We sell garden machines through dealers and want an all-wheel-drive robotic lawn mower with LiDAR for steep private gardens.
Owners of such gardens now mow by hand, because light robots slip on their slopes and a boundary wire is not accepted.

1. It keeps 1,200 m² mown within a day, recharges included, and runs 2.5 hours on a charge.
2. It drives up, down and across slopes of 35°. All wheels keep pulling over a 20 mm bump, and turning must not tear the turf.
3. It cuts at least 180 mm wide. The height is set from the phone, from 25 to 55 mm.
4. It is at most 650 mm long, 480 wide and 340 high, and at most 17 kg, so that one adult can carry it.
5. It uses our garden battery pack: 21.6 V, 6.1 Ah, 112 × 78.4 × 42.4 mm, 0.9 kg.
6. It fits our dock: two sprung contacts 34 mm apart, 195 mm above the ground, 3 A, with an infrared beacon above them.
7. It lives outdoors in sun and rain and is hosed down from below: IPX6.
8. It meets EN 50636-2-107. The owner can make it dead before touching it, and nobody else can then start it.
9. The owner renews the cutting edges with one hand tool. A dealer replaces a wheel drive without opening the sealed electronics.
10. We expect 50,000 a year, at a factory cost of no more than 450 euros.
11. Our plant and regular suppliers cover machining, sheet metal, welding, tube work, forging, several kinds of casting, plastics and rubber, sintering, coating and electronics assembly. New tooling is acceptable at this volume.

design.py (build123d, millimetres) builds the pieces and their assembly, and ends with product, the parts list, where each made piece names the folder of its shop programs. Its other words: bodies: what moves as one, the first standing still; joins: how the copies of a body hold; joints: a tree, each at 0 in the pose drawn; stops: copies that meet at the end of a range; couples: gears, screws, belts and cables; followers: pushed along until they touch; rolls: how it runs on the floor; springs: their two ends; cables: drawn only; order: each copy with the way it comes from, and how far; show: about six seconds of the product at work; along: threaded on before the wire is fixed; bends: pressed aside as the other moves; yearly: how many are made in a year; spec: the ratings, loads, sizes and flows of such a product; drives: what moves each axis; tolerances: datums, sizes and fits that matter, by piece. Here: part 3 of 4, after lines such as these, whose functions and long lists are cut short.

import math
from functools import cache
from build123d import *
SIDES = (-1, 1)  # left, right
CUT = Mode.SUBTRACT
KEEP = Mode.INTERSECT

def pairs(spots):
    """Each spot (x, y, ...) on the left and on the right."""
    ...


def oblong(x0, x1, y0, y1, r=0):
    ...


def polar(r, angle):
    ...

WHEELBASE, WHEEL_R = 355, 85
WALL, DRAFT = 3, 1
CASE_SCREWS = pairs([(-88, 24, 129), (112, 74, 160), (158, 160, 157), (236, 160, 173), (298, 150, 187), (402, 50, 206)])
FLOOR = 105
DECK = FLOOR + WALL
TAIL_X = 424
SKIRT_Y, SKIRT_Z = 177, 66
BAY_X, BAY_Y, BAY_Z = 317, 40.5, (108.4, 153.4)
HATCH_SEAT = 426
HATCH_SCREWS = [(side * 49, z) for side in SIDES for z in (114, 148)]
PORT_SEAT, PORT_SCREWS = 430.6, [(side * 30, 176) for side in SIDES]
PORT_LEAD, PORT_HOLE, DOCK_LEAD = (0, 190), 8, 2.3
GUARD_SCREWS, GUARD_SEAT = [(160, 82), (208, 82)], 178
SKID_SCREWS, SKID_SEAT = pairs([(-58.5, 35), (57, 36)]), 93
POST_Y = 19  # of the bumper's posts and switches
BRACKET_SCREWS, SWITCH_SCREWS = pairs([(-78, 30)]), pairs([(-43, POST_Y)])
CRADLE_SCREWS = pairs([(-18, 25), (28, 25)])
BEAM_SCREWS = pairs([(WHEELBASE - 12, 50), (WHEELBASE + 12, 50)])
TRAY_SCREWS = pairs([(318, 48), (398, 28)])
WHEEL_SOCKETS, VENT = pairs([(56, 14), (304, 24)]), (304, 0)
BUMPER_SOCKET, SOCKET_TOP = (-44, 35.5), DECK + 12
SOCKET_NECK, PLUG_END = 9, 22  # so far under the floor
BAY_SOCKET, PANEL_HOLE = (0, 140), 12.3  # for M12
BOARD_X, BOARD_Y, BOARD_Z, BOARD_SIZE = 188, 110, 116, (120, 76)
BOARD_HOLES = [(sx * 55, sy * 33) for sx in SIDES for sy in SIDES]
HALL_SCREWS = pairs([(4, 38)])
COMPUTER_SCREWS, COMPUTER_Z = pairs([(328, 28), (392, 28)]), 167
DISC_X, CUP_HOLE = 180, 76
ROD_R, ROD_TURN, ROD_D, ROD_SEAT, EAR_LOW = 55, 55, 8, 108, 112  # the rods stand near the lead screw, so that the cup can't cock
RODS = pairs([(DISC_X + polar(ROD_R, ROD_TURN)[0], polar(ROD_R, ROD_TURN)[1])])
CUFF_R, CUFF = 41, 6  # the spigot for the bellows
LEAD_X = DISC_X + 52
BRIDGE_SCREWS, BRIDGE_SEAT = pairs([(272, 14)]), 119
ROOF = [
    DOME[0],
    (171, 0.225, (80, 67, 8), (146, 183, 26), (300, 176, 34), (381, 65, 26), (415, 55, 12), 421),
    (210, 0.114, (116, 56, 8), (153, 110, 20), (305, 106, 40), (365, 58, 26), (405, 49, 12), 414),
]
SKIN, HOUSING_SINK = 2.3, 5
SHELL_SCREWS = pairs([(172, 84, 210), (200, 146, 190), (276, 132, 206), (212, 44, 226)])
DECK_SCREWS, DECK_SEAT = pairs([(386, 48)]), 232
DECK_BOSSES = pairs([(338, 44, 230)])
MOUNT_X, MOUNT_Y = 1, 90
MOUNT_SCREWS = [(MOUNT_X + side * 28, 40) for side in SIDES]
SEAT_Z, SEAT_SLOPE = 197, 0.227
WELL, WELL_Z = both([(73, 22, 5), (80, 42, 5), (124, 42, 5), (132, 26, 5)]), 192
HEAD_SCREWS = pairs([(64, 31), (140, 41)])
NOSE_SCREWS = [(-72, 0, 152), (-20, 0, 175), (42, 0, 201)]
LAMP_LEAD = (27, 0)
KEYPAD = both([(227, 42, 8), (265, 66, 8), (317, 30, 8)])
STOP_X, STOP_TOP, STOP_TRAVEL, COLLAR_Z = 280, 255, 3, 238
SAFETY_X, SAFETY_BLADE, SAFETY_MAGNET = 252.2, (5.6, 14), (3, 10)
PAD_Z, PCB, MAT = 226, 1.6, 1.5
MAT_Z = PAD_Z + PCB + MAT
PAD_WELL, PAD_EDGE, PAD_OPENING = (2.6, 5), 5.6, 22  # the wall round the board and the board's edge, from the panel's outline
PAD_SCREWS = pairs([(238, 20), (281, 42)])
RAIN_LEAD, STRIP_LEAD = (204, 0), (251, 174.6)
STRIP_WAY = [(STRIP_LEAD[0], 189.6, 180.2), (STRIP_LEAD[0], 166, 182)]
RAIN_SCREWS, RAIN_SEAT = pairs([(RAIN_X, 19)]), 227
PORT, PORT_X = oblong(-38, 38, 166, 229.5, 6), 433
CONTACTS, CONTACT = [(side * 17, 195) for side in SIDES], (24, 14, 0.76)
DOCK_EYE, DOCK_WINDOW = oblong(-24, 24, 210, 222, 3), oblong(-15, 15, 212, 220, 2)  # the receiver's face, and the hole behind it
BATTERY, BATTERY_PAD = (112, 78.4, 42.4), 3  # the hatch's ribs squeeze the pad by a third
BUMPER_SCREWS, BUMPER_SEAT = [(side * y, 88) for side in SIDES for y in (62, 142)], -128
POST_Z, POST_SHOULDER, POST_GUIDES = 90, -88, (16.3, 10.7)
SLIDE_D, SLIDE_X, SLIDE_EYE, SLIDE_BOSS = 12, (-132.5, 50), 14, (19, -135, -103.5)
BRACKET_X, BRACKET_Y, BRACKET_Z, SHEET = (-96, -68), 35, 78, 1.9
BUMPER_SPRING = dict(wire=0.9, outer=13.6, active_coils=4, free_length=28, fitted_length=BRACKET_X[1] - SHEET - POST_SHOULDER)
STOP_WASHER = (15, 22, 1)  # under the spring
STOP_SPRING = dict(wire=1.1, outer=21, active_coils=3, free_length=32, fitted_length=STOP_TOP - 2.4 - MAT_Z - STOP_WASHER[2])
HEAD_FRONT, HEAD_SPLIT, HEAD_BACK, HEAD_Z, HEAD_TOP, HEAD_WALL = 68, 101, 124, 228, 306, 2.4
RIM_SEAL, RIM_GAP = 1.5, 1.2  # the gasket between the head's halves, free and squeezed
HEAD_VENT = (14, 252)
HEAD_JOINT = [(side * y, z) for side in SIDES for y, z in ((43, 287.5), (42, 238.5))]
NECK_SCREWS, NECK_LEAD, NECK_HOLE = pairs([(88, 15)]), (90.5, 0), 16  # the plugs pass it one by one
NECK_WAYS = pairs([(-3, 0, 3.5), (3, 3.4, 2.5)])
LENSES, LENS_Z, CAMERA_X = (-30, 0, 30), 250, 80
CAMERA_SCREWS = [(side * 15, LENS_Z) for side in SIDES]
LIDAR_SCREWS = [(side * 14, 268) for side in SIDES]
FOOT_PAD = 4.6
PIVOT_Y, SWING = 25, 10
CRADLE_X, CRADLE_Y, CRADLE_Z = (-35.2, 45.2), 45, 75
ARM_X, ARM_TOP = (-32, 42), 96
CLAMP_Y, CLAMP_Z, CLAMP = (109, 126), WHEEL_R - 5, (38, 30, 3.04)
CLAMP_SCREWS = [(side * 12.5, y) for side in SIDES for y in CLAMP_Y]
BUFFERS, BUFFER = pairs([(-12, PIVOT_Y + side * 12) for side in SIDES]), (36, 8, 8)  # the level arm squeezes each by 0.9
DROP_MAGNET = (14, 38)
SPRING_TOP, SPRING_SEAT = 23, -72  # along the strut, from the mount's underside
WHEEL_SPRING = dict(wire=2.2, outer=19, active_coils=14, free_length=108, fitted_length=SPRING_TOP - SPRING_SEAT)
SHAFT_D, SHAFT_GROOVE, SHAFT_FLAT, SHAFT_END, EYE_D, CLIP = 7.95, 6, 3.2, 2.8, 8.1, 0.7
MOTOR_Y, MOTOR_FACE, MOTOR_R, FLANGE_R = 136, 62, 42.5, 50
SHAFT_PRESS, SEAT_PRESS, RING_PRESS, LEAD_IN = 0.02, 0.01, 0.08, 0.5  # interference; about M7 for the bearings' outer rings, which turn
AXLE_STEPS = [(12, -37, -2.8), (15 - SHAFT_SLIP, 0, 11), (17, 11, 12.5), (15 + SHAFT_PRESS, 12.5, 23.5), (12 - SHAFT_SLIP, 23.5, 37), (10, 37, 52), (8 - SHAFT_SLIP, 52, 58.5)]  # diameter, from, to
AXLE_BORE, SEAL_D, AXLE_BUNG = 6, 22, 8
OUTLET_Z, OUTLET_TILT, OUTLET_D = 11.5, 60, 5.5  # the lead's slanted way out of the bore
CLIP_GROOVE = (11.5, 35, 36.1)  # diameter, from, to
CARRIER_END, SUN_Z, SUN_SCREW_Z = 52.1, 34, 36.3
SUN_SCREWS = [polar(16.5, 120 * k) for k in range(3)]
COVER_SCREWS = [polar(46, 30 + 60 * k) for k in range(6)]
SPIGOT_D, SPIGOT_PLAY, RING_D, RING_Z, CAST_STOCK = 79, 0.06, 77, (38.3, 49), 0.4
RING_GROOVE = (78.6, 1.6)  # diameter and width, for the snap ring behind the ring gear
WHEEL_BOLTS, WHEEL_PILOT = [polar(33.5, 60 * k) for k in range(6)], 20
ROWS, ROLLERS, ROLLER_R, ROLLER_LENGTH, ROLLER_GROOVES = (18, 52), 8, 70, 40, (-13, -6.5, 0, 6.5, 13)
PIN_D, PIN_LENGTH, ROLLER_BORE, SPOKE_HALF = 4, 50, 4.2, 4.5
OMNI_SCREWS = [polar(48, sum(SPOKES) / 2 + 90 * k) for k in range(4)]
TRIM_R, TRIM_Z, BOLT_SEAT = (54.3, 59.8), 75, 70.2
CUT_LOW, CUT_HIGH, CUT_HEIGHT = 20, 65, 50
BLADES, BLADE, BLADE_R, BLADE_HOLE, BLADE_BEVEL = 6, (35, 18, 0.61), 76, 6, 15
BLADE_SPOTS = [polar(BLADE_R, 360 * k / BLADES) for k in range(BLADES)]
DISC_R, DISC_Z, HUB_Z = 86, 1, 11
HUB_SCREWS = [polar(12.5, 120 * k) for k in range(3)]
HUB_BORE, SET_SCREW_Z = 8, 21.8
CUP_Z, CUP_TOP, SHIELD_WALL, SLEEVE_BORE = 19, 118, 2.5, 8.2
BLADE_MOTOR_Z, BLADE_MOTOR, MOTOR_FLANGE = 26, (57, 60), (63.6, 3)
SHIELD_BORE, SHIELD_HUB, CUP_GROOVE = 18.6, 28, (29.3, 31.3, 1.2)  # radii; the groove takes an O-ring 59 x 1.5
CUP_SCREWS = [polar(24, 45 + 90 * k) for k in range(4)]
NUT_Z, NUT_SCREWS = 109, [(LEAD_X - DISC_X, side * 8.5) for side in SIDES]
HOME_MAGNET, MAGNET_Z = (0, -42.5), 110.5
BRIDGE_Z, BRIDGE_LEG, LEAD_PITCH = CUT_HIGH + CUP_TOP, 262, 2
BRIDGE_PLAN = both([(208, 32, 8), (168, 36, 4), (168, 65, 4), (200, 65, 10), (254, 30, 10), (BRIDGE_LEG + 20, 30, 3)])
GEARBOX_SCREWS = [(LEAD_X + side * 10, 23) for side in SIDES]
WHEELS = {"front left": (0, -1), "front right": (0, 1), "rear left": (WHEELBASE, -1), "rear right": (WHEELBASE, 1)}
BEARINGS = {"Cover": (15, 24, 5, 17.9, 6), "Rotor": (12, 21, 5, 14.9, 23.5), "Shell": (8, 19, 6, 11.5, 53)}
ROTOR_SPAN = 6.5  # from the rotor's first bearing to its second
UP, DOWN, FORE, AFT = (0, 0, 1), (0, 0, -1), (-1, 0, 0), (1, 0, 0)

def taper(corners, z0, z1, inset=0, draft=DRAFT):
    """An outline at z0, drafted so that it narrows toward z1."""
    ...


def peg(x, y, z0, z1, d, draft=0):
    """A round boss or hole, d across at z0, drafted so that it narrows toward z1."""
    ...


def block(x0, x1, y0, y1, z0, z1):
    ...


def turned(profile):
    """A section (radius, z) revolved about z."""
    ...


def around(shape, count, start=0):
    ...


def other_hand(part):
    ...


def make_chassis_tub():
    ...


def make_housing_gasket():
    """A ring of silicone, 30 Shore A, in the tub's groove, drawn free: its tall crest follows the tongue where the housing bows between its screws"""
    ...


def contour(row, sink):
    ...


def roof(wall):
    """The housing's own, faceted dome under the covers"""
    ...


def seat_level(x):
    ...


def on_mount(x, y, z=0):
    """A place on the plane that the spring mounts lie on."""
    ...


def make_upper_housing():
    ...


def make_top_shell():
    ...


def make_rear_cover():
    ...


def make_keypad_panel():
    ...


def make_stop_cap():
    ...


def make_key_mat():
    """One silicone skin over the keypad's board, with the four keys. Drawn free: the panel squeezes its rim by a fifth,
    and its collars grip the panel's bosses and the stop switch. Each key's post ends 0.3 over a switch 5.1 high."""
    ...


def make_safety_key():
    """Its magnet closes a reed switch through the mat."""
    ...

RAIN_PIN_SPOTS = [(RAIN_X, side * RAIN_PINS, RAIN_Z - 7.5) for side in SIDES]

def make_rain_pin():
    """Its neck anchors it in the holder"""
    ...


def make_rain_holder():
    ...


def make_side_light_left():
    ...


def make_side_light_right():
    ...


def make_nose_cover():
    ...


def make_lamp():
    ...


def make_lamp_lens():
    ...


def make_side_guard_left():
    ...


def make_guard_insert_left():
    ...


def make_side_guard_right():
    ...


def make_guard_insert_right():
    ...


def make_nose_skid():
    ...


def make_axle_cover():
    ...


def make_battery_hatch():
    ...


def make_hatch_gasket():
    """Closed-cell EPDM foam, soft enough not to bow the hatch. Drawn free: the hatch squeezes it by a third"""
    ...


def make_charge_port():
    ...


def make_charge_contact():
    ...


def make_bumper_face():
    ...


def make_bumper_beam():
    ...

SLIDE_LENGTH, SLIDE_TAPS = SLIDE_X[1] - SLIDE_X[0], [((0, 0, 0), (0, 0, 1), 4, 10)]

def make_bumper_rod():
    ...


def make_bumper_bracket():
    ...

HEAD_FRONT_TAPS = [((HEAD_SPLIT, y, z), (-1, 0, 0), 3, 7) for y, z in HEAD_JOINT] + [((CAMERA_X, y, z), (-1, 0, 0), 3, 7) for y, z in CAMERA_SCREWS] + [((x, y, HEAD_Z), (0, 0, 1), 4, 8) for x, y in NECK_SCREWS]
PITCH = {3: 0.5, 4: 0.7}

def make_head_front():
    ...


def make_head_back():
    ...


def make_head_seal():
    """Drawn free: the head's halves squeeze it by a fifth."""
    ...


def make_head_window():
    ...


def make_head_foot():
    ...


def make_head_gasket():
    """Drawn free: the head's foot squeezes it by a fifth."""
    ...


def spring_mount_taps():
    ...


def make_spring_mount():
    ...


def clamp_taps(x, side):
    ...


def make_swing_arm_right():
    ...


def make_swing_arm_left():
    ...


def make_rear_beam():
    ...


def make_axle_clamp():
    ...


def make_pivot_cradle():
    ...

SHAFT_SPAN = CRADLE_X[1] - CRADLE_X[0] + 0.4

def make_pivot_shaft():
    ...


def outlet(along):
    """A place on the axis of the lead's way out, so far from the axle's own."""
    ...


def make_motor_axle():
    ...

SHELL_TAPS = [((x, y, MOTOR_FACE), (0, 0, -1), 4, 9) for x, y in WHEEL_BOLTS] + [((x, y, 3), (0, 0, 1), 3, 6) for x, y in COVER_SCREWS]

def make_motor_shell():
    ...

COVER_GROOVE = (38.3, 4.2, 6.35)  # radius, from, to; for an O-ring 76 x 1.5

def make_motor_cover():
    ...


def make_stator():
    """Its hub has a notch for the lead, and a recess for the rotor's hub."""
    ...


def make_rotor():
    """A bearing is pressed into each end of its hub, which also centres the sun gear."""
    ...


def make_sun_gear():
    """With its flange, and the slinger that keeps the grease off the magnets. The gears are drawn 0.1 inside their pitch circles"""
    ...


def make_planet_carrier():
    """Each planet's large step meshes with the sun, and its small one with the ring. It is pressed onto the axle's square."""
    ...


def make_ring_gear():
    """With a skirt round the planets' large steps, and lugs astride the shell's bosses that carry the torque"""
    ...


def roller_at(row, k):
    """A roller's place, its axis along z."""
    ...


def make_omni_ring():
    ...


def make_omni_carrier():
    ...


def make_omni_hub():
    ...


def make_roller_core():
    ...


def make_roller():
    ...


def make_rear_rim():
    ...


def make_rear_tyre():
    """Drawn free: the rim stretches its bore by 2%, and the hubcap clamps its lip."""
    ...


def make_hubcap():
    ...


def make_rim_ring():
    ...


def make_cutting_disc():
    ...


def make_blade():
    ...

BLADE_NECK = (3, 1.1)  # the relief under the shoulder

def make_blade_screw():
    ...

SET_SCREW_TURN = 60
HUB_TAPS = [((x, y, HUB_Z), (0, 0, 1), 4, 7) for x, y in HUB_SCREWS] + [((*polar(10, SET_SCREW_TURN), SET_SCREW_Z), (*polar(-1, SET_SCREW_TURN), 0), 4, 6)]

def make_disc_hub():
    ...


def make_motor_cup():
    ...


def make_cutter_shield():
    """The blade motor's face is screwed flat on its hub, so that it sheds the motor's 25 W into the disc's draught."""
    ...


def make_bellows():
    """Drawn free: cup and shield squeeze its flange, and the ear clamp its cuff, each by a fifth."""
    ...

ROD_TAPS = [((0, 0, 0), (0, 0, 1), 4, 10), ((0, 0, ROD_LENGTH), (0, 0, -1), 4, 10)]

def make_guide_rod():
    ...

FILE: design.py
@cache
def make_lift_bridge():
    top, foot, leg = BRIDGE_Z + SHEET, BRIDGE_SEAT + SHEET, BRIDGE_LEG + SHEET
    side = [(160, BRIDGE_Z, 0), (BRIDGE_LEG, BRIDGE_Z, SHEET), (BRIDGE_LEG, BRIDGE_SEAT, 2 * SHEET), (300, BRIDGE_SEAT, 0), (300, foot, 0), (leg, foot, SHEET), (leg, top, 2 * SHEET), (160, top, 0)]
    with BuildPart() as bridge:
        add(Plane.XZ * taper(side, -80, 80, draft=0))
        add(taper(BRIDGE_PLAN, 110, 200, draft=0), mode=KEEP)
        add([peg(x, y, 180, 190, d) for spots, d in ((RODS, 4.5), (GEARBOX_SCREWS, 3.4), ([(LEAD_X, 0)], 10)) for x, y in spots] + [peg(x, y, 115, 125, 4.6) for x, y in BRIDGE_SCREWS], mode=CUT)
    return bridge.part


# Boards, springs, bought units and standard parts


def board(size, holes):
    with BuildPart() as bare:
        with BuildSketch():
            RectangleRounded(*size, 3)
            with Locations(holes):
                Circle(1.6, mode=CUT)
        extrude(amount=PCB)
    return bare.part


def make_main_board():
    return board(BOARD_SIZE, BOARD_HOLES)


def make_drive_board():
    return board(BOARD_SIZE, BOARD_HOLES)


PAD_X = 270
PAD_OUTLINE = [(x - PAD_X, y, r) for x, y, r in KEYPAD]


def make_keypad_board():
    with BuildPart() as bare:
        add(taper(PAD_OUTLINE, 0, PCB, PAD_EDGE, 0))
        add([peg(x - PAD_X, y, -1, PCB + 1, 3.2) for x, y in PAD_SCREWS], mode=CUT)
    return bare.part


def tube(bore, outside, long):
    with BuildPart() as ring:
        with BuildSketch():
            Circle(outside / 2)
            Circle(bore / 2, mode=CUT)
        extrude(amount=long)
    return ring.part


def coil(spring):
    return tube(spring["outer"] - 2 * spring["wire"], spring["outer"], spring["fitted_length"])


def make_wheel_spring():
    return coil(WHEEL_SPRING)


def make_bumper_spring():
    return coil(BUMPER_SPRING)


def make_stop_spring():
    return coil(STOP_SPRING)


def unit(solids, holes=()):
    with BuildPart() as bought:
        add(list(solids))
        if holes:
            add(list(holes), mode=CUT)
    return bought.part


def hexagon(flats, z0, z1):
    return taper([(*polar(flats / math.sqrt(3), 60 * k), 0) for k in range(6)], z0, z1, draft=0)


def tapping_screw(d, long):
    head, high = 0.95 * d, 0.83 * d
    shank = turned([(0, -long), (0.1 * d, -long), (d / 2, 0.8 * d - long), (d / 2, 0), (head, 0), (head, 0.55 * high), (0.64 * head, high), (0, high)])
    return unit([shank], around(block(-0.45 * d, 0.45 * d, -0.1 * d, 0.1 * d, 0.4 * high, high + 1), 1) + [block(-0.1 * d, 0.1 * d, -0.45 * d, 0.45 * d, 0.4 * high, high + 1)])


def socket_screw(d, long, button=False):
    r = 0.95 * d if button else {3: 2.75, 4: 3.5}[d]
    head = [(r, 0.08 * d), (0.85 * d, 0.22 * d), (0.4 * d, 0.55 * d), (0, 0.55 * d)] if button else [(r, 0.9 * d), (r - 0.1 * d, d), (0, d)]
    key = {3: 2.5, 4: 3}[d] - 0.5 * button
    return unit([turned([(0, -long), (0.38 * d, -long), (d / 2, 0.12 * d - long), (d / 2, 0), (r, 0), *head])], [hexagon(key, (0.2 if button else 0.45) * d, d + 1)])


def dowel(d, long):
    return unit([turned([(0, 0), (0.4 * d, 0), (d / 2, d / 10), (d / 2, long - d / 10), (0.4 * d, long), (0, long)])])


def nut(d, flats, high):
    return unit([hexagon(flats, 0, high)], [peg(0, 0, -1, high + 1, d)])


def threaded_insert(long):
    return unit([peg(0, 0, 0, -long, 5)], [peg(0, 0, 1, -long - 1, 4)])


@cache
def panel_socket(d):
    """It is put through the tub's floor from inside with its lead, and seals under its flange; z = 0 is the floor's underside."""
    return unit([peg(0, 0, -SOCKET_NECK, SOCKET_TOP - FLOOR, d), hexagon(d + 4, WALL, WALL + 3.5)], [peg(0, 0, -SOCKET_NECK - 1, -2, d - 3)])


@cache
def panel_plug(d):
    return unit([turned([(0, -PLUG_END), (d / 2 - 1, -PLUG_END), (d / 2, 4 - PLUG_END), (d / 2, -SOCKET_NECK), (d / 2 - 1.52, -SOCKET_NECK), (d / 2 - 1.52, -2.5), (0, -2.5)])])


def make_e_clip():
    return unit([peg(0, 0, 0, CLIP, 12)], [peg(0, 0, -1, 2, SHAFT_GROOVE), block(0, 7, -2.6, 2.6, -1, 2)])


def make_o_ring():
    return unit([Solid.make_torus(38.75, 0.75)])


def make_snap_ring():
    groove, wide = RING_GROOVE
    return unit([peg(0, 0, RING_Z[0], RING_Z[0] + 0.1 - wide, groove)], [peg(0, 0, 30, 40, groove - 4.6), block(0, 50, -5, 5, 30, 40)])


def make_rotor_clip():
    groove, z, _ = CLIP_GROOVE
    return unit([peg(0, 0, z, z + 1, 15), block(5, 9, -3.6, 3.6, z, z + 1)], [peg(0, 0, z - 1, z + 2, groove), block(0, 10, -0.8, 0.8, z - 1, z + 2)])


def make_wave_washer():
    """Drawn as the room that it fills; it is 1.5 high when free, and takes up the motor's end play"""
    return unit([peg(0, 0, CARRIER_END, BEARINGS["Shell"][4], 11.4)], [peg(0, 0, 50, 55, 8.2)])


def make_axle_bung():
    """Moulded on the motor's lead; its stem is potted in the axle's bore, and seals it"""
    end, stem = AXLE_STEPS[0][1], AXLE_BORE / 2 - 0.03
    return unit([turned([(2.5, end - AXLE_BUNG), (3.6, end - AXLE_BUNG), (4.5, end), (stem, end), (stem, end + AXLE_BUNG), (2.5, end + AXLE_BUNG)])])


def make_cup_seal():
    """O-ring 59 x 1.5 between the blade motor's flange and the cup's lip"""
    return unit([Solid.make_torus(30.25, 0.75)])


def make_slide_bush():
    """0.06 tight in the leg of bracket or cradle"""
    r, bore = SLIDE_EYE / 2 + 0.03, SLIDE_D / 2 + 0.05
    return unit([turned([(bore + 0.4, -1), (8.5, -1), (8.5, 0), (r, 0), (r, 2.6), (r - 0.4, 3), (bore + 0.3, 3), (bore, 2.7), (bore, -0.6)])])


def make_pivot_bush():
    """0.06 tight in its eye; the cradle's leg keeps it in"""
    return unit([turned([(4.02, -1), (7.5, -1), (7.5, 0), (5.03, 0), (5.03, 5.5), (4.7, 6), (4.02, 6)])])


def make_buffer():
    long, wide, thick = BUFFER
    return unit([block(-long / 2, long / 2, -wide / 2, wide / 2, -thick, 0)])


def make_bellows_clamp():
    r = CUFF_R + 1.6
    return unit([peg(0, 0, 0, 5, 2 * r + 1.2), block(-r - 4, -r, -4, 4, 0, 5)], [peg(0, 0, -1, 6, 2 * r), block(-r - 3.4, -r - 0.6, -3.4, 3.4, -1, 6)])


def make_vent():
    return unit([peg(0, 0, -10, 1, 12), hexagon(17, 0, 4), peg(0, 0, 3, 7, 15)])


def make_battery_socket():
    """The pack's contacts mate with it as the pack slides home"""
    return unit([turned([(0, -12), (6, -12), (6, 0), (9, 0), (9, 2.5), (6, 2.5), (6, 7), (5, 8), (0, 8)])])


def make_battery():
    """With two finger holes to pull it by"""
    long, wide, high = BATTERY
    y, z = BAY_SOCKET[0], BAY_SOCKET[1] - sum(BAY_Z) / 2
    return unit([Plane.YZ * taper(oblong(-wide / 2, wide / 2, -high / 2, high / 2, 5), 0, long, draft=0)], [Plane.YZ * peg(y, z, -1, deep, d) for deep, d in ((2.7, 18.6), (8, 12.2))] + [Plane.YZ * peg(side * 31.5, 0, long + 1, long - 8, 12) for side in SIDES])


def make_ring_terminal():
    return unit([peg(0, 0, 0, 0.6, 6), block(0, 8.5, -1.5, 1.5, 0, 0.6), block(5.5, 8.5, -1.5, 1.5, 0, 2.6)], [peg(0, 0, -1, 1, 3.2)])


def make_computer():
    spreader = [block(336, 384, y - 1, y + 1, COMPUTER_Z + 8, COMPUTER_Z + 38) for y in range(-24, 25, 6)]
    return unit([taper(oblong(323, 397, -33, 33, 3), COMPUTER_Z, COMPUTER_Z + 2, draft=0), block(334, 386, -27, 27, COMPUTER_Z + 1, COMPUTER_Z + 10), *spreader], [peg(x, y, 160, 175, 3.2) for x, y in COMPUTER_SCREWS])


def make_lidar():
    back = HEAD_BACK - HEAD_WALL
    return unit([Plane.YZ * taper(oblong(-23, 23, 261, 300, 3), 71, 100, draft=0), Plane.YZ * taper(oblong(-22, 22, 262, 291, 3), 99, back, draft=0)], [Plane.YZ * peg(y, z, back + 1, back - 7, 3) for y, z in LIDAR_SCREWS])


def make_camera_bar():
    barrels = [Plane.YZ * peg(y, LENS_Z, CAMERA_X + 1, HEAD_FRONT + 1, 9.4) for y in LENSES]
    return unit([block(CAMERA_X, CAMERA_X + 2, -38, 38, LENS_Z - 7, LENS_Z + 7), *barrels], [Plane.YZ * peg(y, z, 78, 84, 3.3) for y, z in CAMERA_SCREWS])


def make_blade_motor():
    d, long = BLADE_MOTOR
    return unit([peg(0, 0, BLADE_MOTOR_Z, BLADE_MOTOR_Z + long, d), peg(0, 0, BLADE_MOTOR_Z, BLADE_MOTOR_Z + MOTOR_FLANGE[1], MOTOR_FLANGE[0])], [peg(0, 0, 20, BLADE_MOTOR_Z + long - 6, 8.2), peg(0, 0, BLADE_MOTOR_Z + 12, BLADE_MOTOR_Z + 46, 30)] + [peg(x, y, 20, BLADE_MOTOR_Z + 10, 4) for x, y in CUP_SCREWS])


def make_blade_rotor():
    """The flat ends short of the tip, so that the set screw keeps the disc on even if it slackens"""
    flat = Rot(0, 0, SET_SCREW_TURN) * block(3.5, 6, -5, 5, SET_SCREW_Z - 2.5, SET_SCREW_Z + 2.5)
    return unit([peg(0, 0, HUB_Z - 1, BLADE_MOTOR_Z + 53, 7.98), peg(0, 0, BLADE_MOTOR_Z + 13, BLADE_MOTOR_Z + 45, 29)], [flat])


def make_lift_motor():
    z = BRIDGE_Z + SHEET
    can = Plane.XZ * peg(LEAD_X - 2, z + 12, -28, -64, 23.6)
    return unit([taper(oblong(LEAD_X - 16, LEAD_X + 16, -15, 31, 3), z, z + 21, draft=0), can], [peg(LEAD_X, 0, z - 1, z + 16.1, 12.1)] + [peg(x, y, z - 1, z + 7.5, 3) for x, y in GEARBOX_SCREWS])


def lead_journal(play):
    """The lead screw's upper end, 6 across with a flat."""
    return peg(0, 0, BRIDGE_Z + 1, BRIDGE_Z + 16 + 5 * play, 6 + play) - block(2.5 + play / 2, 4, -4, 4, BRIDGE_Z + 2, BRIDGE_Z + 18)


def make_lift_output():
    return unit([peg(0, 0, BRIDGE_Z + SHEET + 0.1, BRIDGE_Z + SHEET + 16, 12)], [lead_journal(0.04)])


def make_lead_screw():
    return unit([turned([(0, DECK + 0.1), (2.5, DECK + 0.1), (2.5, DECK + 6.5), (4, DECK + 6.5), (4, BRIDGE_Z + SHEET + 0.1), (0, BRIDGE_Z + SHEET + 0.1)]), lead_journal(0)])


def make_lead_nut():
    x = LEAD_X - DISC_X
    return unit([peg(x, 0, NUT_Z - 3, NUT_Z, 23), peg(x, 0, NUT_Z - 5, CUP_TOP - 0.5, 10.2)], [peg(x, 0, 100, 120, 8.1)] + [peg(u, v, 100, NUT_Z + 0.1, 3.2) for u, v in NUT_SCREWS])


SWITCH_TIP = BRACKET_X[1] + 1.2 + 0.83 * 4.2


def make_bumper_switch():
    """It is set by its slot so that the plunger just touches, and opens 0.5 further on"""
    x = SWITCH_SCREWS[0][0]
    return unit([block(-56.7, -47.4, -5, 5, POST_Z - 6, FLOOR), block(-48, x + 4.4, -5, 5, FLOOR - 2, FLOOR)], [Plane.YZ * peg(0, POST_Z, -58, -48.4, 5.1), taper(oblong(x - 2.8, x + 2.8, -2.25, 2.25, 2.2), 100, 106, draft=0)])


def make_bumper_plunger():
    return unit([Plane.YZ * peg(0, POST_Z, SWITCH_TIP, -55, 5)])


def make_stop_switch():
    return unit([peg(0, 0, 0, 9, 12)], [peg(0, 0, 1, 10, 4.1)])


def make_stop_plunger():
    return unit([peg(0, 0, 5, COLLAR_Z + 3 - PAD_Z - PCB, 4)])


def make_drop_switch():
    high = BOARD_Z - DECK
    return unit([block(6, 14, -4, 4, 0.2, high + 1), block(-4, 14, -4, 4, high, high + PCB)], [peg(0, 0, 0, 12, 3.2)])


def make_home_switch():
    return unit([block(-6, 6, -4, 4, 0, 4)])


def grommet(d, z0, z1, leads):
    """Drawn free: a hole d across squeezes it onto its leads (x, y, diameter)"""
    return unit([peg(0, 0, z0, z1, d + 0.2)], [peg(x, y, z0 - 1, z1 + 1, lead) for x, y, lead in leads])


def make_port_grommet():
    """Drawn free: the tail's wall lies between its barb and its flange, and the leads bend away in its hollow outer end"""
    r, (inside, outside), leads = PORT_HOLE / 2 + 0.1, (-2.8, 1), [(side * 1.2, 0, 2) for side in SIDES] + [(0, DOCK_LEAD, 1.6)]
    barb = [(0, inside - 1.7), (r - 0.3, inside - 1.7), (r + 0.7, inside), (r, inside)]
    flange = [(r, outside), (r + 1.4, outside), (r + 1.4, outside + 1), (r - 0.4, outside + 1)]
    hollow = [(r - 0.9, outside), (r - 0.9, outside - 2.5), (0, outside - 2.5)]
    return unit([turned(barb + flange + hollow)], [peg(x, y, inside - 2, outside, d) for x, y, d in leads])

def make_strip_bung_right():
    """Moulded on the side light's lead"""
    x, y = STRIP_LEAD
    return unit([peg(x, y, 172, 198, 6.2) & (roof(0) - roof(WALL))], [Solid.make_cylinder(0.8, 24, Plane(STRIP_WAY[0], z_dir=Vector(STRIP_WAY[1]) - Vector(STRIP_WAY[0])))])


def make_strip_bung_left():
    return other_hand(make_strip_bung_right())


def make_antenna():
    return unit([block(-20, 20, -8, 8, 0, 1)])


def make_dock_receiver():
    return unit([Plane.YZ * taper(DOCK_EYE, PORT_X - 0.6, PORT_X, 0.2, 0), Plane.YZ * taper(DOCK_WINDOW, PORT_X - 4.4, PORT_X - 0.5, 0.2, 0)])


def make_flat_plug():
    return unit([block(-6, 6, -14, 14, 0, 9), block(-3, 3, -5, 7, 8, 11)])


def make_round_plug():
    return unit([Plane.XZ * turned([(0, -22), (3.5, -22), (6, -14), (6, -5), (6.5, -5), (6.5, 5), (6, 5), (6, 14), (3.5, 22), (0, 22)])])


def facing(point, way):
    """A place whose z points the given way: a screw's head lies on that side."""
    return Plane(point, x_dir=(0, 1, 0) if way[0] else (1, 0, 0), z_dir=way).location


def on_tail(x, y, z):
    return Plane((x, y, z), x_dir=(0, 1, 0), z_dir=AFT).location


def in_wheel(x, side):
    return Plane((x, side * MOTOR_Y, WHEEL_R), x_dir=(-side, 0, 0), z_dir=(0, side, 0)).location


HUBS = [in_wheel(*wheel) for wheel in WHEELS.values()]
ROLLER_PLACES = [hub * roller_at(row, k) for hub in HUBS[:2] for row in (0, 1) for k in range(ROLLERS)]
CUTTER = Pos(DISC_X, 0, CUT_HEIGHT)
BOARD_SPOTS = [(BOARD_X + x, side * BOARD_Y + y) for side in SIDES for x, y in BOARD_HOLES]
CLAMP_SPOTS = [(x + u, side * y) for x, side in WHEELS.values() for u, y in CLAMP_SCREWS]
MOUNT_NORMAL = tuple(on_mount(0, 0, 1).position - on_mount(0, 0).position)
HOME_SWITCH = (DISC_X + HOME_MAGNET[0], HOME_MAGNET[1], BRIDGE_Z + SHEET)
ANTENNA = on_mount(2, 0, -WALL) * Rot(180, 0, 90)
PATCH_X, (*_, ROOF_Z, ROOF_SLOPE) = 352, contour(ROOF[-1], HOUSING_SINK + 0.85 * WALL)
PATCH = Pos(PATCH_X, 0, ROOF_Z + ROOF_SLOPE * PATCH_X) * Rot(0, -math.degrees(math.atan(ROOF_SLOPE)), 0)  # the satellite antenna

if __name__ == "__main__":
    case_screw, frame_screw, guard_screw, cover_screw, short_screw, long_screw = (tapping_screw(*size) for size in ((4.2, 16), (4.2, 13), (3.5, 16), (3.5, 13), (2.9, 9.5), (2.9, 13)))
    m3x8, m3x10, m4x10, m4x12, m4x16 = (socket_screw(*size) for size in ((3, 8), (3, 10), (4, 10), (4, 12), (4, 16)))
    button, sun_screw, magnet, roller_pin = socket_screw(3, 8, True), socket_screw(3, 6, True), unit([peg(0, 0, 0, 3, 10)]), dowel(PIN_D, PIN_LENGTH)
    sealing, small_sealing, head_sealing = tube(4.9, 8.6, 1), tube(3.6, 7.5, 1), tube(3.2, 5.7, 1)
    inner = {name: Pos(0, 0, z) * tube(bore, ring, wide) for name, (bore, _, wide, ring, z) in BEARINGS.items()}
    outer = {name: Pos(0, 0, z) * tube(ring + 0.1, d, wide) for name, (_, d, wide, ring, z) in BEARINGS.items()}
    assembly = Compound(children=[
        Pos() * make_chassis_tub(),  # Chassis tub-1
        Pos() * make_housing_gasket(),  # Housing gasket-1
        Pos() * make_upper_housing(),  # Upper housing-1
        Pos() * make_top_shell(),  # Top shell-1
        Pos() * make_rear_cover(),  # Rear cover-1
        Pos() * make_nose_cover(),  # Nose cover-1
        Pos() * make_lamp(),  # Lamp-1
        Pos() * make_lamp_lens(),  # Lamp lens-1
        Pos() * make_side_light_left(),  # Side light left-1
        Pos() * make_side_light_right(),  # Side light right-1
        Pos() * make_keypad_panel(),  # Keypad panel-1
        Pos(PAD_X, 0, PAD_Z) * make_keypad_board(),  # Keypad board-1
        Pos() * make_key_mat(),  # Key mat-1
        Pos() * make_safety_key(),  # Safety key-1
        facing((SAFETY_X, SAFETY_MAGNET[1] / 2, MAT_Z + 0.6 + SAFETY_MAGNET[0] / 2), (0, -1, 0)) * unit([peg(0, 0, 0, *reversed(SAFETY_MAGNET))]),  # Key magnet-1
        Pos() * make_stop_cap(),  # Stop cap-1
        Pos(STOP_X, 0, MAT_Z) * tube(*STOP_WASHER),  # Stop washer-1
        Pos(STOP_X, 0, MAT_Z + STOP_WASHER[2]) * make_stop_spring(),  # Stop spring-1
        Pos(STOP_X, 0, PAD_Z + PCB) * make_stop_switch(),  # Stop switch-1
        Pos(STOP_X, 0, PAD_Z + PCB) * make_stop_plunger(),  # Stop plunger-1
        Pos() * make_rain_holder(),  # Rain holder-1
        *[Pos(spot) * make_rain_pin() for spot in RAIN_PIN_SPOTS],  # Rain pin
        Pos() * make_side_guard_left(),  # Side guard left-1
        Pos() * make_side_guard_right(),  # Side guard right-1
        Pos() * make_guard_insert_left(),  # Guard insert left-1
        Pos() * make_guard_insert_right(),  # Guard insert right-1
        Pos() * make_nose_skid(),  # Nose skid-1
        Pos() * make_axle_cover(),  # Axle cover-1
        Pos(BAY_X, 0, sum(BAY_Z) / 2) * make_battery(),  # Battery-1
        on_tail(HATCH_SEAT, 0, sum(BAY_Z) / 2) * make_hatch_gasket(),  # Hatch gasket-1
        Pos() * make_battery_hatch(),  # Battery hatch-1
        Pos() * make_charge_port(),  # Charge port-1
        Pos() * make_dock_receiver(),  # Dock receiver-1
        *[on_tail(PORT_X, y, z) * make_charge_contact() for y, z in CONTACTS],  # Charge contact
        Pos(BOARD_X, BOARD_Y, BOARD_Z) * make_main_board(),  # Main board-1
        Pos(BOARD_X, -BOARD_Y, BOARD_Z) * make_drive_board(),  # Drive board-1
        Pos() * make_computer(),  # Computer-1
        ANTENNA * make_antenna(),  # Antenna-1
        PATCH * unit([block(-12.5, 12.5, -12.5, 12.5, -6, 0)]),  # Satellite antenna-1
        *[Pos(x, y, DECK) * make_drop_switch() for x, y in HALL_SCREWS],  # Drop switch
        Pos(HOME_SWITCH) * make_home_switch(),  # Home switch-1
        *[Pos(x, y, FLOOR) * Rot(0, 0, 30) * panel_socket(12) for x, y in WHEEL_SOCKETS],  # Motor socket
        *[Pos(x, y, FLOOR) * panel_plug(12) for x, y in WHEEL_SOCKETS],  # Motor plug
        *[facing((x, y, FLOOR), DOWN) * Rot(0, 0, 30) * nut(12, 18, 6) for x, y in WHEEL_SOCKETS],  # Motor socket nut
        Pos(*BUMPER_SOCKET, FLOOR) * Rot(0, 0, 30) * panel_socket(8),  # Bumper socket-1
        Pos(*BUMPER_SOCKET, FLOOR) * panel_plug(8),  # Bumper plug-1
        facing((*BUMPER_SOCKET, FLOOR), DOWN) * Rot(0, 0, 30) * nut(8, 13, 4),  # Bumper socket nut-1
        facing((*VENT, FLOOR), DOWN) * Rot(0, 0, 30) * make_vent(),  # Vent-1
        Pos(*VENT, DECK) * Rot(0, 0, 30) * nut(12, 18, 6),  # Vent nut-1
        on_tail(BAY_X, *BAY_SOCKET) * make_battery_socket(),  # Battery socket-1
        facing((BAY_X - 2.55, *BAY_SOCKET), FORE) * nut(12, 18, 6),  # Socket nut-1
        on_tail(BAY_X + BATTERY[0], 0, sum(BAY_Z) / 2) * unit([block(-25, 25, -15, 15, 0, BATTERY_PAD)]),  # Battery pad-1
        Pos(LAMP_LEAD) * grommet(6, 174.3, 180.3, [(0, 0, 2)]),  # Lamp grommet-1
        Pos(RAIN_LEAD) * grommet(8, 208.5, 212.5, pairs([(0, 1.2, 1.2)])),  # Rain grommet-1
        on_tail(TAIL_X, *PORT_LEAD) * make_port_grommet(),  # Port grommet-1
        Pos() * make_strip_bung_left(),  # Strip bung left-1
        Pos() * make_strip_bung_right(),  # Strip bung right-1
        Pos(NECK_LEAD) * grommet(NECK_HOLE, HEAD_Z - 3, HEAD_Z + 3, NECK_WAYS),  # Neck grommet-1
        Pos() * make_head_foot(),  # Head foot-1
        Pos(0, 0, SEAT_Z) * Rot(0, -math.degrees(math.atan(SEAT_SLOPE)), 0) * Pos(-1.2 * SEAT_SLOPE / math.hypot(1, SEAT_SLOPE), 0, -1.2 / math.hypot(1, SEAT_SLOPE)) * make_head_gasket(),  # Head gasket-1
        Pos() * make_head_front(),  # Head front-1
        Pos() * make_head_back(),  # Head back-1
        on_tail(HEAD_SPLIT - (RIM_SEAL - RIM_GAP) / 2, 0, 0) * make_head_seal(),  # Head seal-1
        facing((HEAD_BACK - HEAD_WALL, *HEAD_VENT), FORE) * unit([peg(0, 0, 0, 0.3, 8)]),  # Head vent-1
        Pos() * make_head_window(),  # Head window-1
        Pos() * make_lidar(),  # LiDAR-1
        Pos() * make_camera_bar(),  # Camera bar-1
        Pos(88, -20, WELL_Z) * make_flat_plug(),  # Camera plug-1
        Pos(88, 20, WELL_Z) * make_flat_plug(),  # Supply plug-1
        Pos(106, 0, WELL_Z + 6.5) * make_round_plug(),  # LiDAR plug-1
        *[Pos(x, y, seat_level(x) - 0.6) * threaded_insert(8) for x, y in HEAD_SCREWS],  # Head insert
        Pos() * make_bumper_face(),  # Bumper face-1
        Pos() * make_bumper_beam(),  # Bumper beam-1
        Pos() * make_bumper_bracket(),  # Bumper bracket-1
        on_tail(SLIDE_X[0], 0, POST_Z) * make_bumper_rod(),  # Bumper rod-1
        *[facing((x, 0, POST_Z), way) * make_slide_bush() for x, way in ((BRACKET_X[0], AFT), (CRADLE_X[1], FORE))],  # Slide bush
        facing((SLIDE_BOSS[1], 0, POST_Z), FORE) * m4x10,  # Slide screw with lock patch-1
        *[on_tail(POST_SHOULDER, side * POST_Y, POST_Z) * make_bumper_spring() for side in SIDES],  # Bumper spring
        *[on_tail(BRACKET_X[1], side * POST_Y, POST_Z) * tube(4.3, 15, 1.2) for side in SIDES],  # Post washer
        *[Pos(0, side * POST_Y) * make_bumper_switch() for side in SIDES],  # Bumper switch
        *[Pos(0, side * POST_Y) * make_bumper_plunger() for side in SIDES],  # Bumper plunger
        Pos() * make_pivot_cradle(),  # Pivot cradle-1
        *[on_tail(sum(CRADLE_X) / 2, side * PIVOT_Y, WHEEL_R) * make_pivot_shaft() for side in SIDES],  # Pivot shaft
        *[on_tail(sum(CRADLE_X) / 2 + end * (SHAFT_SPAN + CLIP + 0.1) / 2 - CLIP / 2, side * PIVOT_Y, WHEEL_R) * Rot(0, 0, 90) * make_e_clip() for side in SIDES for end in SIDES],  # Shaft clip
        *[facing((x, side * PIVOT_Y, WHEEL_R), way) * make_pivot_bush() for side in SIDES for x, way in zip(ARM_X, (AFT, FORE))],  # Pivot bush
        *[Pos(x, y, FLOOR - SHEET) * make_buffer() for x, y in BUFFERS],  # Buffer
        Pos() * make_swing_arm_left(),  # Swing arm left-1
        Pos() * make_swing_arm_right(),  # Swing arm right-1
        *[Pos(x, y, ARM_TOP - 3) * magnet for x, y in pairs([DROP_MAGNET])],  # Magnet
        *[on_mount(MOUNT_X, side * MOUNT_Y) * Rot(0, 0, 90 - 90 * side) * make_spring_mount() for side in SIDES],  # Spring mount
        *[on_mount(MOUNT_X, side * MOUNT_Y, SPRING_SEAT) * make_wheel_spring() for side in SIDES],  # Wheel spring
        Pos() * make_rear_beam(),  # Rear beam-1
        *[Pos(x, side * sum(CLAMP_Y) / 2, CLAMP_Z - CLAMP[2]) * make_axle_clamp() for x, side in WHEELS.values()],  # Axle clamp
        *[hub * make_motor_axle() for hub in HUBS],  # Motor axle
        *[hub * make_stator() for hub in HUBS],  # Stator
        *[hub * make_rotor() for hub in HUBS],  # Rotor
        *[hub * make_sun_gear() for hub in HUBS],  # Sun gear
        *[hub * make_planet_carrier() for hub in HUBS],  # Planet carrier
        *[hub * make_ring_gear() for hub in HUBS],  # Ring gear
        *[hub * make_snap_ring() for hub in HUBS],  # Snap ring
        *[hub * outlet(3.6) * tube(4.4, OUTLET_D + 0.1, 4.4) for hub in HUBS],  # Lead sleeve
        *[hub * make_rotor_clip() for hub in HUBS],  # Rotor clip
        *[hub * make_wave_washer() for hub in HUBS],  # Wave washer
        *[hub * make_axle_bung() for hub in HUBS],  # Axle bung
        *[hub * inner["Cover"] for hub in HUBS],  # Cover bearing inner
        *[hub * outer["Cover"] for hub in HUBS],  # Cover bearing outer
        *[hub * Pos(0, 0, z) * inner["Rotor"] for hub in HUBS for z in (0, ROTOR_SPAN)],  # Rotor bearing inner
        *[hub * Pos(0, 0, z) * outer["Rotor"] for hub in HUBS for z in (0, ROTOR_SPAN)],  # Rotor bearing outer
        *[hub * inner["Shell"] for hub in HUBS],  # Shell bearing inner
        *[hub * outer["Shell"] for hub in HUBS],  # Shell bearing outer
        *[hub * Pos(0, 0, 0.5) * tube(15, SEAL_D + RING_PRESS, 5) for hub in HUBS],  # Lip seal
        *[hub * Pos(0, 0, sum(COVER_GROOVE[1:]) / 2) * make_o_ring() for hub in HUBS],  # O-ring
        *[hub * make_motor_shell() for hub in HUBS],  # Motor shell
        *[hub * make_motor_cover() for hub in HUBS],  # Motor cover
        *[hub * make_omni_ring() for hub in HUBS[:2]],  # Omni ring
        *[hub * make_omni_carrier() for hub in HUBS[:2]],  # Omni carrier
        *[hub * make_omni_hub() for hub in HUBS[:2]],  # Omni hub
        *[place * make_roller() for place in ROLLER_PLACES],  # Roller
        *[place * make_roller_core() for place in ROLLER_PLACES],  # Roller core
        *[place * Pos(0, 0, -PIN_LENGTH / 2) * roller_pin for place in ROLLER_PLACES],  # Roller pin
        *[hub * make_rear_rim() for hub in HUBS[2:]],  # Rear rim
        *[hub * make_rear_tyre() for hub in HUBS[2:]],  # Rear tyre
        *[hub * make_hubcap() for hub in HUBS],  # Hubcap
        *[hub * make_rim_ring() for hub in HUBS],  # Rim ring
        *[Pos(x, y, ROD_SEAT) * make_guide_rod() for x, y in RODS],  # Guide rod
        Pos() * make_lift_bridge(),  # Lift bridge-1
        Pos() * make_lift_motor(),  # Lift motor-1
        Pos(LEAD_X, 0) * make_lift_output(),  # Lift output-1
        Pos(LEAD_X, 0) * make_lead_screw(),  # Lead screw-1
        CUTTER * make_lead_nut(),  # Lead nut-1
        CUTTER * make_motor_cup(),  # Motor cup-1
        CUTTER * make_bellows(),  # Bellows-1
        Pos(DISC_X, 0, FLOOR - CUFF + 0.5) * make_bellows_clamp(),  # Bellows clamp-1
        CUTTER * Pos(*HOME_MAGNET, MAGNET_Z - 3) * tube(3.2, 10, 3),  # Home magnet-1
        CUTTER * facing((*HOME_MAGNET, MAGNET_Z - 3), DOWN) * short_screw,  # Magnet screw-1
        CUTTER * make_cutter_shield(),  # Cutter shield-1
        CUTTER * make_blade_motor(),  # Blade motor-1
        CUTTER * make_blade_rotor(),  # Blade rotor-1
        CUTTER * Pos(0, 0, BLADE_MOTOR_Z - CUP_GROOVE[2] / 2) * make_cup_seal(),  # Cup seal-1
        CUTTER * make_disc_hub(),  # Disc hub-1
        CUTTER * Rot(0, 0, SET_SCREW_TURN) * on_tail(9.5, 0, SET_SCREW_Z) * unit([peg(0, 0, 0, -6, 4)], [hexagon(2, -2.3, 1)]),  # Set screw with lock patch-1
        CUTTER * make_cutting_disc(),  # Cutting disc-1
        *[CUTTER * facing((x, y, DISC_Z), DOWN) * threaded_insert(6) for x, y in BLADE_SPOTS],  # Disc insert
        *[CUTTER * Rot(0, 0, 360 * k / BLADES) * Pos(BLADE_R + BLADE_HOLE, 0, 0.1) * make_blade() for k in range(BLADES)],  # Blade
        *[CUTTER * Pos(x, y) * make_blade_screw() for x, y in BLADE_SPOTS],  # Blade screw with lock patch
        *[Pos(x, y, z - WALL - 1) * sealing for x, y, z in CASE_SCREWS],  # Case washer
        *[facing((x, y, z - WALL - 1), DOWN) * case_screw for x, y, z in CASE_SCREWS],  # Case screw
        *[Pos(x, y, z - WALL - 1) * small_sealing for x, y, z in SHELL_SCREWS + DECK_BOSSES + NOSE_SCREWS],  # Cover washer
        *[facing((x, y, z - WALL - 1), DOWN) * cover_screw for x, y, z in SHELL_SCREWS + DECK_BOSSES + NOSE_SCREWS],  # Cover screw
        *[Pos(x, y, DECK_SEAT + 2.5) * cover_screw for x, y in DECK_SCREWS],  # Deck screw
        *[facing((x, y, PAD_Z - WALL), DOWN) * long_screw for x, y in PAD_SCREWS],  # Keypad screw
        *[facing((x, y, RAIN_SEAT - 2.2), DOWN) * short_screw for x, y in RAIN_SCREWS],  # Rain screw
        *[facing((x, side * (SKIRT_Y - 2.7), z), (0, -side, 0)) * guard_screw for side in SIDES for x, z in GUARD_SCREWS],  # Guard screw
        *[facing((x, y, SKID_SEAT - WALL), DOWN) * cover_screw for x, y in SKID_SCREWS + TRAY_SCREWS],  # Tray screw
        *[on_tail(HATCH_SEAT + 6.5, y, z) * short_screw for y, z in HATCH_SCREWS],  # Hatch screw
        *[on_tail(PORT_X, y, z) * short_screw for y, z in PORT_SCREWS],  # Port screw
        *[on_tail(PORT_X + CONTACT[2], y, z) * button for y, z in CONTACTS],  # Contact screw
        *[facing((PORT_X - 2.4, y, z), FORE) * Rot(0, 0, 180 * (y > 0)) * make_ring_terminal() for y, z in CONTACTS],  # Ring terminal
        *[facing((PORT_X - 3, y, z), FORE) * tube(3.2, 7, 0.5) for y, z in CONTACTS],  # Contact washer
        *[facing((PORT_X - 3.5, y, z), FORE) * nut(3, 5.5, 2.4) for y, z in CONTACTS],  # Contact nut
        *[Pos(x, y, BOARD_Z + PCB) * short_screw for x, y in BOARD_SPOTS + HALL_SCREWS] + [Pos(x, y, COMPUTER_Z + 2) * short_screw for x, y in COMPUTER_SCREWS],  # Board screw
        *[Pos(x, y, seat_level(x) + FOOT_PAD) * socket_screw(4, 12, True) for x, y in HEAD_SCREWS],  # Head screw
        *[Pos(x, y, HEAD_Z - 3.5) * sealing for x, y in NECK_SCREWS],  # Neck washer
        *[facing((x, y, HEAD_Z - 3.5), DOWN) * m4x10 for x, y in NECK_SCREWS],  # Neck screw with lock patch
        *[on_tail(HEAD_SPLIT + 4, y, z) * head_sealing for y, z in HEAD_JOINT] + [on_tail(HEAD_BACK, y, z) * head_sealing for y, z in LIDAR_SCREWS],  # Head washer
        *[on_tail(HEAD_SPLIT + 5, y, z) * m3x10 for y, z in HEAD_JOINT],  # Head joint screw with lock patch
        *[on_tail(HEAD_BACK + 1, y, z) * m3x8 for y, z in LIDAR_SCREWS],  # LiDAR screw with lock patch
        *[on_tail(CAMERA_X + 2, y, z) * m3x8 for y, z in CAMERA_SCREWS],  # Camera screw with lock patch
        *[on_tail(BUMPER_SEAT, y, z) * cover_screw for y, z in BUMPER_SCREWS],  # Bumper screw
        *[on_tail(BRACKET_X[1] + 1.2, side * POST_Y, POST_Z) * frame_screw for side in SIDES],  # Post screw
        *[facing((x, y, FLOOR - SHEET), DOWN) * frame_screw for x, y in BRACKET_SCREWS],  # Bracket screw
        *[facing((x, y, FLOOR - 2), DOWN) * frame_screw for x, y in SWITCH_SCREWS],  # Switch screw
        *[facing((x, y, FLOOR - SHEET), DOWN) * frame_screw for x, y in CRADLE_SCREWS],  # Cradle screw
        *[facing((x, y, FLOOR - WALL), DOWN) * frame_screw for x, y in BEAM_SCREWS],  # Beam screw
        *[Pos(x, y, BRIDGE_SEAT + SHEET) * frame_screw for x, y in BRIDGE_SCREWS],  # Bridge screw
        *[on_mount(x, y, -WALL - 1) * sealing for x, y in pairs(MOUNT_SCREWS)],  # Mount washer
        *[on_mount(x, y, -WALL - 1) * Rot(180, 0, 0) * m4x10 for x, y in pairs(MOUNT_SCREWS)],  # Mount screw with lock patch
        *[facing((x, y, CLAMP_Z - CLAMP[2]), DOWN) * m4x12 for x, y in CLAMP_SPOTS],  # Clamp screw with lock patch
        *[hub * facing((x, y, 0), DOWN) * button for hub in HUBS for x, y in COVER_SCREWS],  # Motor screw with lock patch
        *[hub * Pos(x, y, SUN_SCREW_Z) * sun_screw for hub in HUBS for x, y in SUN_SCREWS],  # Sun screw with lock patch
        *[hub * facing((x, y, z), way) * long_screw for hub in HUBS[:2] for z, way in ((ROWS[0] - WALL, DOWN), (ROWS[1] + WALL, UP)) for x, y in OMNI_SCREWS],  # Omni screw
        *[hub * Pos(x, y, BOLT_SEAT) * m4x16 for hub in HUBS for x, y in WHEEL_BOLTS],  # Wheel bolt with lock patch
        *[Pos(x, y, FLOOR - 1) * sealing for x, y in RODS],  # Rod washer
        *[facing((x, y, z), way) * m4x10 for z, way in ((FLOOR - 1, DOWN), (BRIDGE_Z + SHEET, UP)) for x, y in RODS],  # Rod screw with lock patch
        *[facing((x, y, BRIDGE_Z), DOWN) * m3x8 for x, y in GEARBOX_SCREWS],  # Gearbox screw with lock patch
        *[CUTTER * facing((x, y, NUT_Z - 3), DOWN) * short_screw for x, y in NUT_SCREWS],  # Nut screw
        *[CUTTER * facing((x, y, CUP_Z - SHIELD_WALL), DOWN) * m4x16 for x, y in CUP_SCREWS],  # Cup screw with lock patch
        *[CUTTER * facing((x, y, HUB_Z - 3), DOWN) * m4x10 for x, y in HUB_SCREWS],  # Disc screw with lock patch
    ])  # fmt: skip


def made(material, finish, **more):
    return {"material": material, "finish": finish, **more}


def bought(name, finish, grams, **more):
    return {"bought": name, "finish": finish, "grams": grams, **more}


def threads(taps, male=False):
    return [{"male": male, "d": d, "pitch": PITCH[d], "from": list(at), "to": list(Vector(at) + Vector(way) * deep)} for at, way, d, deep in taps]


def fitted(*seats):
    """The tolerances of a turned piece, from its seats (diameter, z, fit)."""
    return {"general": "ISO 2768-fK", "features": [{"at": [d / 2, 0, z], "size": fit, "ra": 0.8} for d, z, fit in seats]}


def nth(names, k=1):
    """The copy k of each piece in a list of names."""
    return [f"{name}-{k}" for name in names.split(", ")]


def some(name, count, lot=0):
    """A lot of so many copies of one piece."""
    return [f"{name}-{lot * count + k + 1}" for k in range(count)]


def put(copies, way=UP, travel=40, **more):
    return {"put": nth(copies) if isinstance(copies, str) else copies, "from": list(way), "travel": travel, **more}


def group(name, first, *steps):
    return {"group": name, "steps": [{"put": nth(first) if isinstance(first, str) else first}, *steps]}


BLACK, DARK, WHITE, GREY = "#17181a plastic", "#2a2c2f plastic", "#f2f2f0 plastic", "#77797c paint"
FILLED_PP, FILLED_PA, ALLOY, STAINLESS = "PP-GF30", "PA6-GF30", "aluminium A380", "stainless steel 304"
MADE = {
    "Chassis tub": made(FILLED_PP, BLACK),
    "Housing gasket": made("silicone", "black rubber"),
    "Upper housing": made("PC-ABS", DARK),
    "Top shell": made("ASA", WHITE),
    "Rear cover": made("ASA", DARK),
    "Nose cover": made("ASA", WHITE),
    "Keypad panel": made("PC", BLACK),
    "Keypad board": made("FR4", "green plastic"),
    "Key mat": made("silicone", "#3a3c40 plastic"),
    "Safety key": made("PC", BLACK),
    "Stop cap": made("PC", "#d4232b plastic"),
    "Stop spring": made(STAINLESS, "stainless steel"),
    "Rain holder": made("ASA", DARK),
    "Side guard left": made(FILLED_PP, BLACK),
    "Side guard right": made(FILLED_PP, BLACK),
    "Guard insert left": made("ASA", "#f5d000 plastic"),
    "Guard insert right": made("ASA", "#f5d000 plastic"),
    "Nose skid": made(FILLED_PP, BLACK),
    "Axle cover": made(FILLED_PP, BLACK),
    "Hatch gasket": made("foam", "black rubber"),
    "Battery hatch": made("ASA", BLACK),
    "Charge port": made("ASA", BLACK),
    "Charge contact": made("brass C260", "nickel"),
    "Main board": made("FR4", "green plastic"),
    "Drive board": made("FR4", "green plastic"),
    "Head foot": made(ALLOY, GREY),
    "Head gasket": made("rubber EPDM", "black rubber"),
    "Head front": made(ALLOY, GREY, threads=threads(HEAD_FRONT_TAPS)),
    "Head back": made(ALLOY, GREY),
    "Head seal": made("rubber EPDM", "black rubber"),
    "Head window": made("PC", "clear"),
    "Bumper face": made("ASA", WHITE),
    "Bumper beam": made("ASA", BLACK),
    "Bumper bracket": made(STAINLESS, "stainless steel"),
    "Bumper rod": made("stainless steel 303", "stainless steel", threads=threads(SLIDE_TAPS)),
    "Bumper spring": made(STAINLESS, "stainless steel"),
    "Pivot cradle": made(STAINLESS, "stainless steel"),
    "Pivot shaft": made("stainless steel 303", "stainless steel"),
    "Swing arm left": made(ALLOY, "black paint", threads=threads(clamp_taps(0, -1))),
    "Swing arm right": made(ALLOY, "black paint", threads=threads(clamp_taps(0, 1))),
    "Spring mount": made(ALLOY, GREY, threads=threads(spring_mount_taps())),
    "Wheel spring": made("spring steel", "red paint"),
    "Rear beam": made(ALLOY, "black paint", threads=threads(clamp_taps(WHEELBASE, -1) + clamp_taps(WHEELBASE, 1))),
    "Axle clamp": made(STAINLESS, "stainless steel"),
    "Motor axle": made("stainless steel 303", "stainless steel"),
    "Motor shell": made(ALLOY, "black paint", threads=threads(SHELL_TAPS)),
    "Motor cover": made(ALLOY, "black paint"),
    "Omni ring": made(FILLED_PA, BLACK),
    "Omni carrier": made(FILLED_PA, BLACK),
    "Omni hub": made(FILLED_PA, BLACK),
    "Roller": made("TPU", "black rubber"),
    "Roller core": made("acetal (POM)", BLACK),
    "Rear rim": made(FILLED_PA, BLACK),
    "Rear tyre": made("rubber EPDM", "black rubber"),
    "Hubcap": made("ASA", BLACK),
    "Rim ring": made("ASA", WHITE),
    "Guide rod": made("stainless steel 303", "stainless steel", threads=threads(ROD_TAPS)),
    "Lift bridge": made(STAINLESS, "stainless steel"),
    "Motor cup": made(FILLED_PP, BLACK),
    "Bellows": made("silicone", "black rubber"),
    "Cutter shield": made(ALLOY, "black paint"),
    "Disc hub": made("aluminium 6061-T6", "aluminium", threads=threads(HUB_TAPS)),
    "Cutting disc": made(FILLED_PA, BLACK),
    "Blade": made("stainless steel 420", "stainless steel"),
    "Blade screw with lock patch": made(STAINLESS, "stainless steel", threads=threads([((0, 0, DISC_Z + BLADE_NECK[1]), UP, 4, 6 - BLADE_NECK[1])], True)),
}

STANDARD = {
    "TAPPING 4.2x16": "Case screw",
    "TAPPING 4.2x13": "Post screw, Bracket screw, Switch screw, Cradle screw, Beam screw, Bridge screw",
    "TAPPING 3.5x16": "Guard screw",
    "TAPPING 3.5x13": "Cover screw, Deck screw, Tray screw, Bumper screw",
    "TAPPING 2.9x13": "Keypad screw, Omni screw",
    "TAPPING 2.9x9.5": "Rain screw, Hatch screw, Port screw, Board screw, Nut screw, Magnet screw",
    "ISO4762 M3x8": "LiDAR screw with lock patch, Camera screw with lock patch, Gearbox screw with lock patch",
    "ISO4762 M3x10": "Head joint screw with lock patch",
    "ISO4762 M4x10": "Neck screw with lock patch, Mount screw with lock patch, Rod screw with lock patch, Disc screw with lock patch, Slide screw with lock patch",
    "ISO4762 M4x12": "Clamp screw with lock patch",
    "ISO4762 M4x16": "Wheel bolt with lock patch, Cup screw with lock patch",
    "ISO7380 M3x6": "Sun screw with lock patch",
    "ISO7380 M3x8": "Contact screw, Motor screw with lock patch",
    "ISO7380 M4x12": "Head screw",
    "ISO4026 M4x6": "Set screw with lock patch",
    "DIN137 M3": "Contact washer",
    "ISO4032 M3": "Contact nut",
    "ISO4035 M12x1.5": "Motor socket nut, Vent nut, Socket nut",
    "ISO4035 M8x1": "Bumper socket nut",
    "INSERT M4x8": "Head insert",
    "INSERT M4x6": "Disc insert",
    "ISO2338 4x50": "Roller pin",
    "DIN6799 6": "Shaft clip",
    "MAGNET 10x3": "Magnet",
    "ORING 76x1.5": "O-ring",
    "ORING 59x1.5": "Cup seal",
    "BEARING 6802 2RS": "Cover bearing inner, Cover bearing outer",
    "BEARING 6801 2RS": "Rotor bearing inner, Rotor bearing outer",
    "BEARING 698 2RS": "Shell bearing inner, Shell bearing outer",
}
WHEEL_MOTOR, GEAR_SET = "frameless brushless outer-rotor motor 74 x 16, 21.6 V 30 W, with Hall sensors and thermistor", "planetary reducer 10:1 with stepped planets, 77 across"
CUTTER_MOTOR, GEARMOTOR, SCREW_SET = "brushless flange motor 57 x 60, 21.6 V 88 W, with sealed bearings, Hall sensors and thermistor", "DC motor 21.6 V 4 W with worm gear, 90 rpm, encoder and hollow output", "lead screw Tr8x2 with flange nut"
LAMP_UNIT, BUMP_SWITCH, STOP_SWITCH = "sealed LED lamp 5 V 1 W", "sealed plunger switch 30 V 0.1 A, opening", "sealed push switch 30 V 0.1 A with two opening contacts"
WHEEL_CONNECTOR, BUMPER_CONNECTOR = "sealed panel socket M12 x 1.5 and plug, 9 pins, 5 A", "sealed panel socket M8 x 1 and plug, 4 pins"
UNITS = {
    "Stator": bought(WHEEL_MOTOR, "copper", 260),
    "Rotor": bought(WHEEL_MOTOR, "zinc steel", 190, threads=threads([((x, y, SUN_Z), DOWN, 3, 3.2) for x, y in SUN_SCREWS])),
    "Sun gear": bought(GEAR_SET, "steel", 42),
    "Planet carrier": bought(GEAR_SET, "steel", 110),
    "Ring gear": bought(GEAR_SET, "steel", 76),
    "Lip seal": bought("shaft seal 15 x 22 x 5, NBR", "black rubber", 3, material="rubber NBR"),
    "Pivot bush": bought("flanged plain bush 8 x 10 x 7", "#c9c29a plastic", 0.5, material="acetal (POM)"),
    "Lamp grommet": bought("cable grommet 6 x 2", "black rubber", 0.2, material="rubber EPDM"),
    "Slide bush": bought("flanged plain bush 12 x 14 x 4", "#c9c29a plastic", 0.3, material="acetal (POM)"),
    "Rain grommet": bought("split cable grommet 8, for two leads of 1.2", "black rubber", 0.2, material="rubber EPDM"),
    "Port grommet": bought("split cable grommet 8 with flange and barb, for three leads", "black rubber", 0.3, material="rubber EPDM"),
    "Strip bung left": bought("cable bung 6 x 1.5", "black rubber", 0.2, material="rubber EPDM"),
    "Strip bung right": bought("cable bung 6 x 1.5", "black rubber", 0.2, material="rubber EPDM"),
    "Neck grommet": bought("split cable grommet 16, for three leads", "black rubber", 1.3, material="rubber EPDM"),
    "Axle bung": bought("cable bung 6 x 5", "black rubber", 0.4, material="TPU"),
    "Lead sleeve": bought("cable sleeve 5.5 x 4.4", "black rubber", 0.1, material="silicone"),
    "Motor socket": bought(WHEEL_CONNECTOR, BLACK, 5, threads=[{"male": True, "d": 12, "pitch": 1.5, "from": [0, 0, WALL], "to": [0, 0, -SOCKET_NECK]}]),
    "Motor plug": bought(WHEEL_CONNECTOR, BLACK, 4),
    "Bumper socket": bought(BUMPER_CONNECTOR, BLACK, 2, threads=[{"male": True, "d": 8, "pitch": 1, "from": [0, 0, WALL], "to": [0, 0, -SOCKET_NECK]}]),
    "Bumper plug": bought(BUMPER_CONNECTOR, BLACK, 2),
    "Rotor clip": bought("circlip DIN 471 12 x 1", "blackened steel", 0.6, material="spring steel"),
    "Wave washer": bought("wave spring washer 8.2 x 11.4, 1.5 high free", "blackened steel", 0.1, material="spring steel"),
    "Stop washer": bought("shim washer 15 x 22 x 1, stainless", "stainless steel", 1.6, material=STAINLESS),
    "Key magnet": bought("rod magnet 3 x 10", "nickel", 0.5),
    "Head vent": bought("self-adhesive membrane vent 8", WHITE, 0.1),
    "Snap ring": bought("snap ring for a bore of 77, 1.5 thick", "blackened steel", 7, material="spring steel"),
    "Buffer": bought("self-adhesive buffer strip 36 x 8 x 8, EPDM, 40 Shore A", "black rubber", 3, material="rubber EPDM"),
    "Bellows clamp": bought("stepless ear clamp 87 x 5, stainless", "stainless steel", 7, material=STAINLESS),
    "Home magnet": bought("ring magnet 10 x 3.2 x 3", "nickel", 1.6),
    "Vent": bought("membrane breather vent M12 x 1.5", BLACK, 2, threads=[{"male": True, "d": 12, "pitch": 1.5, "from": [0, 0, 0], "to": [0, 0, -10]}]),
    "Battery socket": bought("panel socket M12 x 1.5 for the pack, 20 A, with two signal pins", BLACK, 8, threads=[{"male": True, "d": 12, "pitch": 1.5, "from": [0, 0, 0], "to": [0, 0, -12]}]),
    "Battery pad": bought("self-adhesive foam pad 50 x 30 x 3", "black rubber", 0.5, material="foam"),
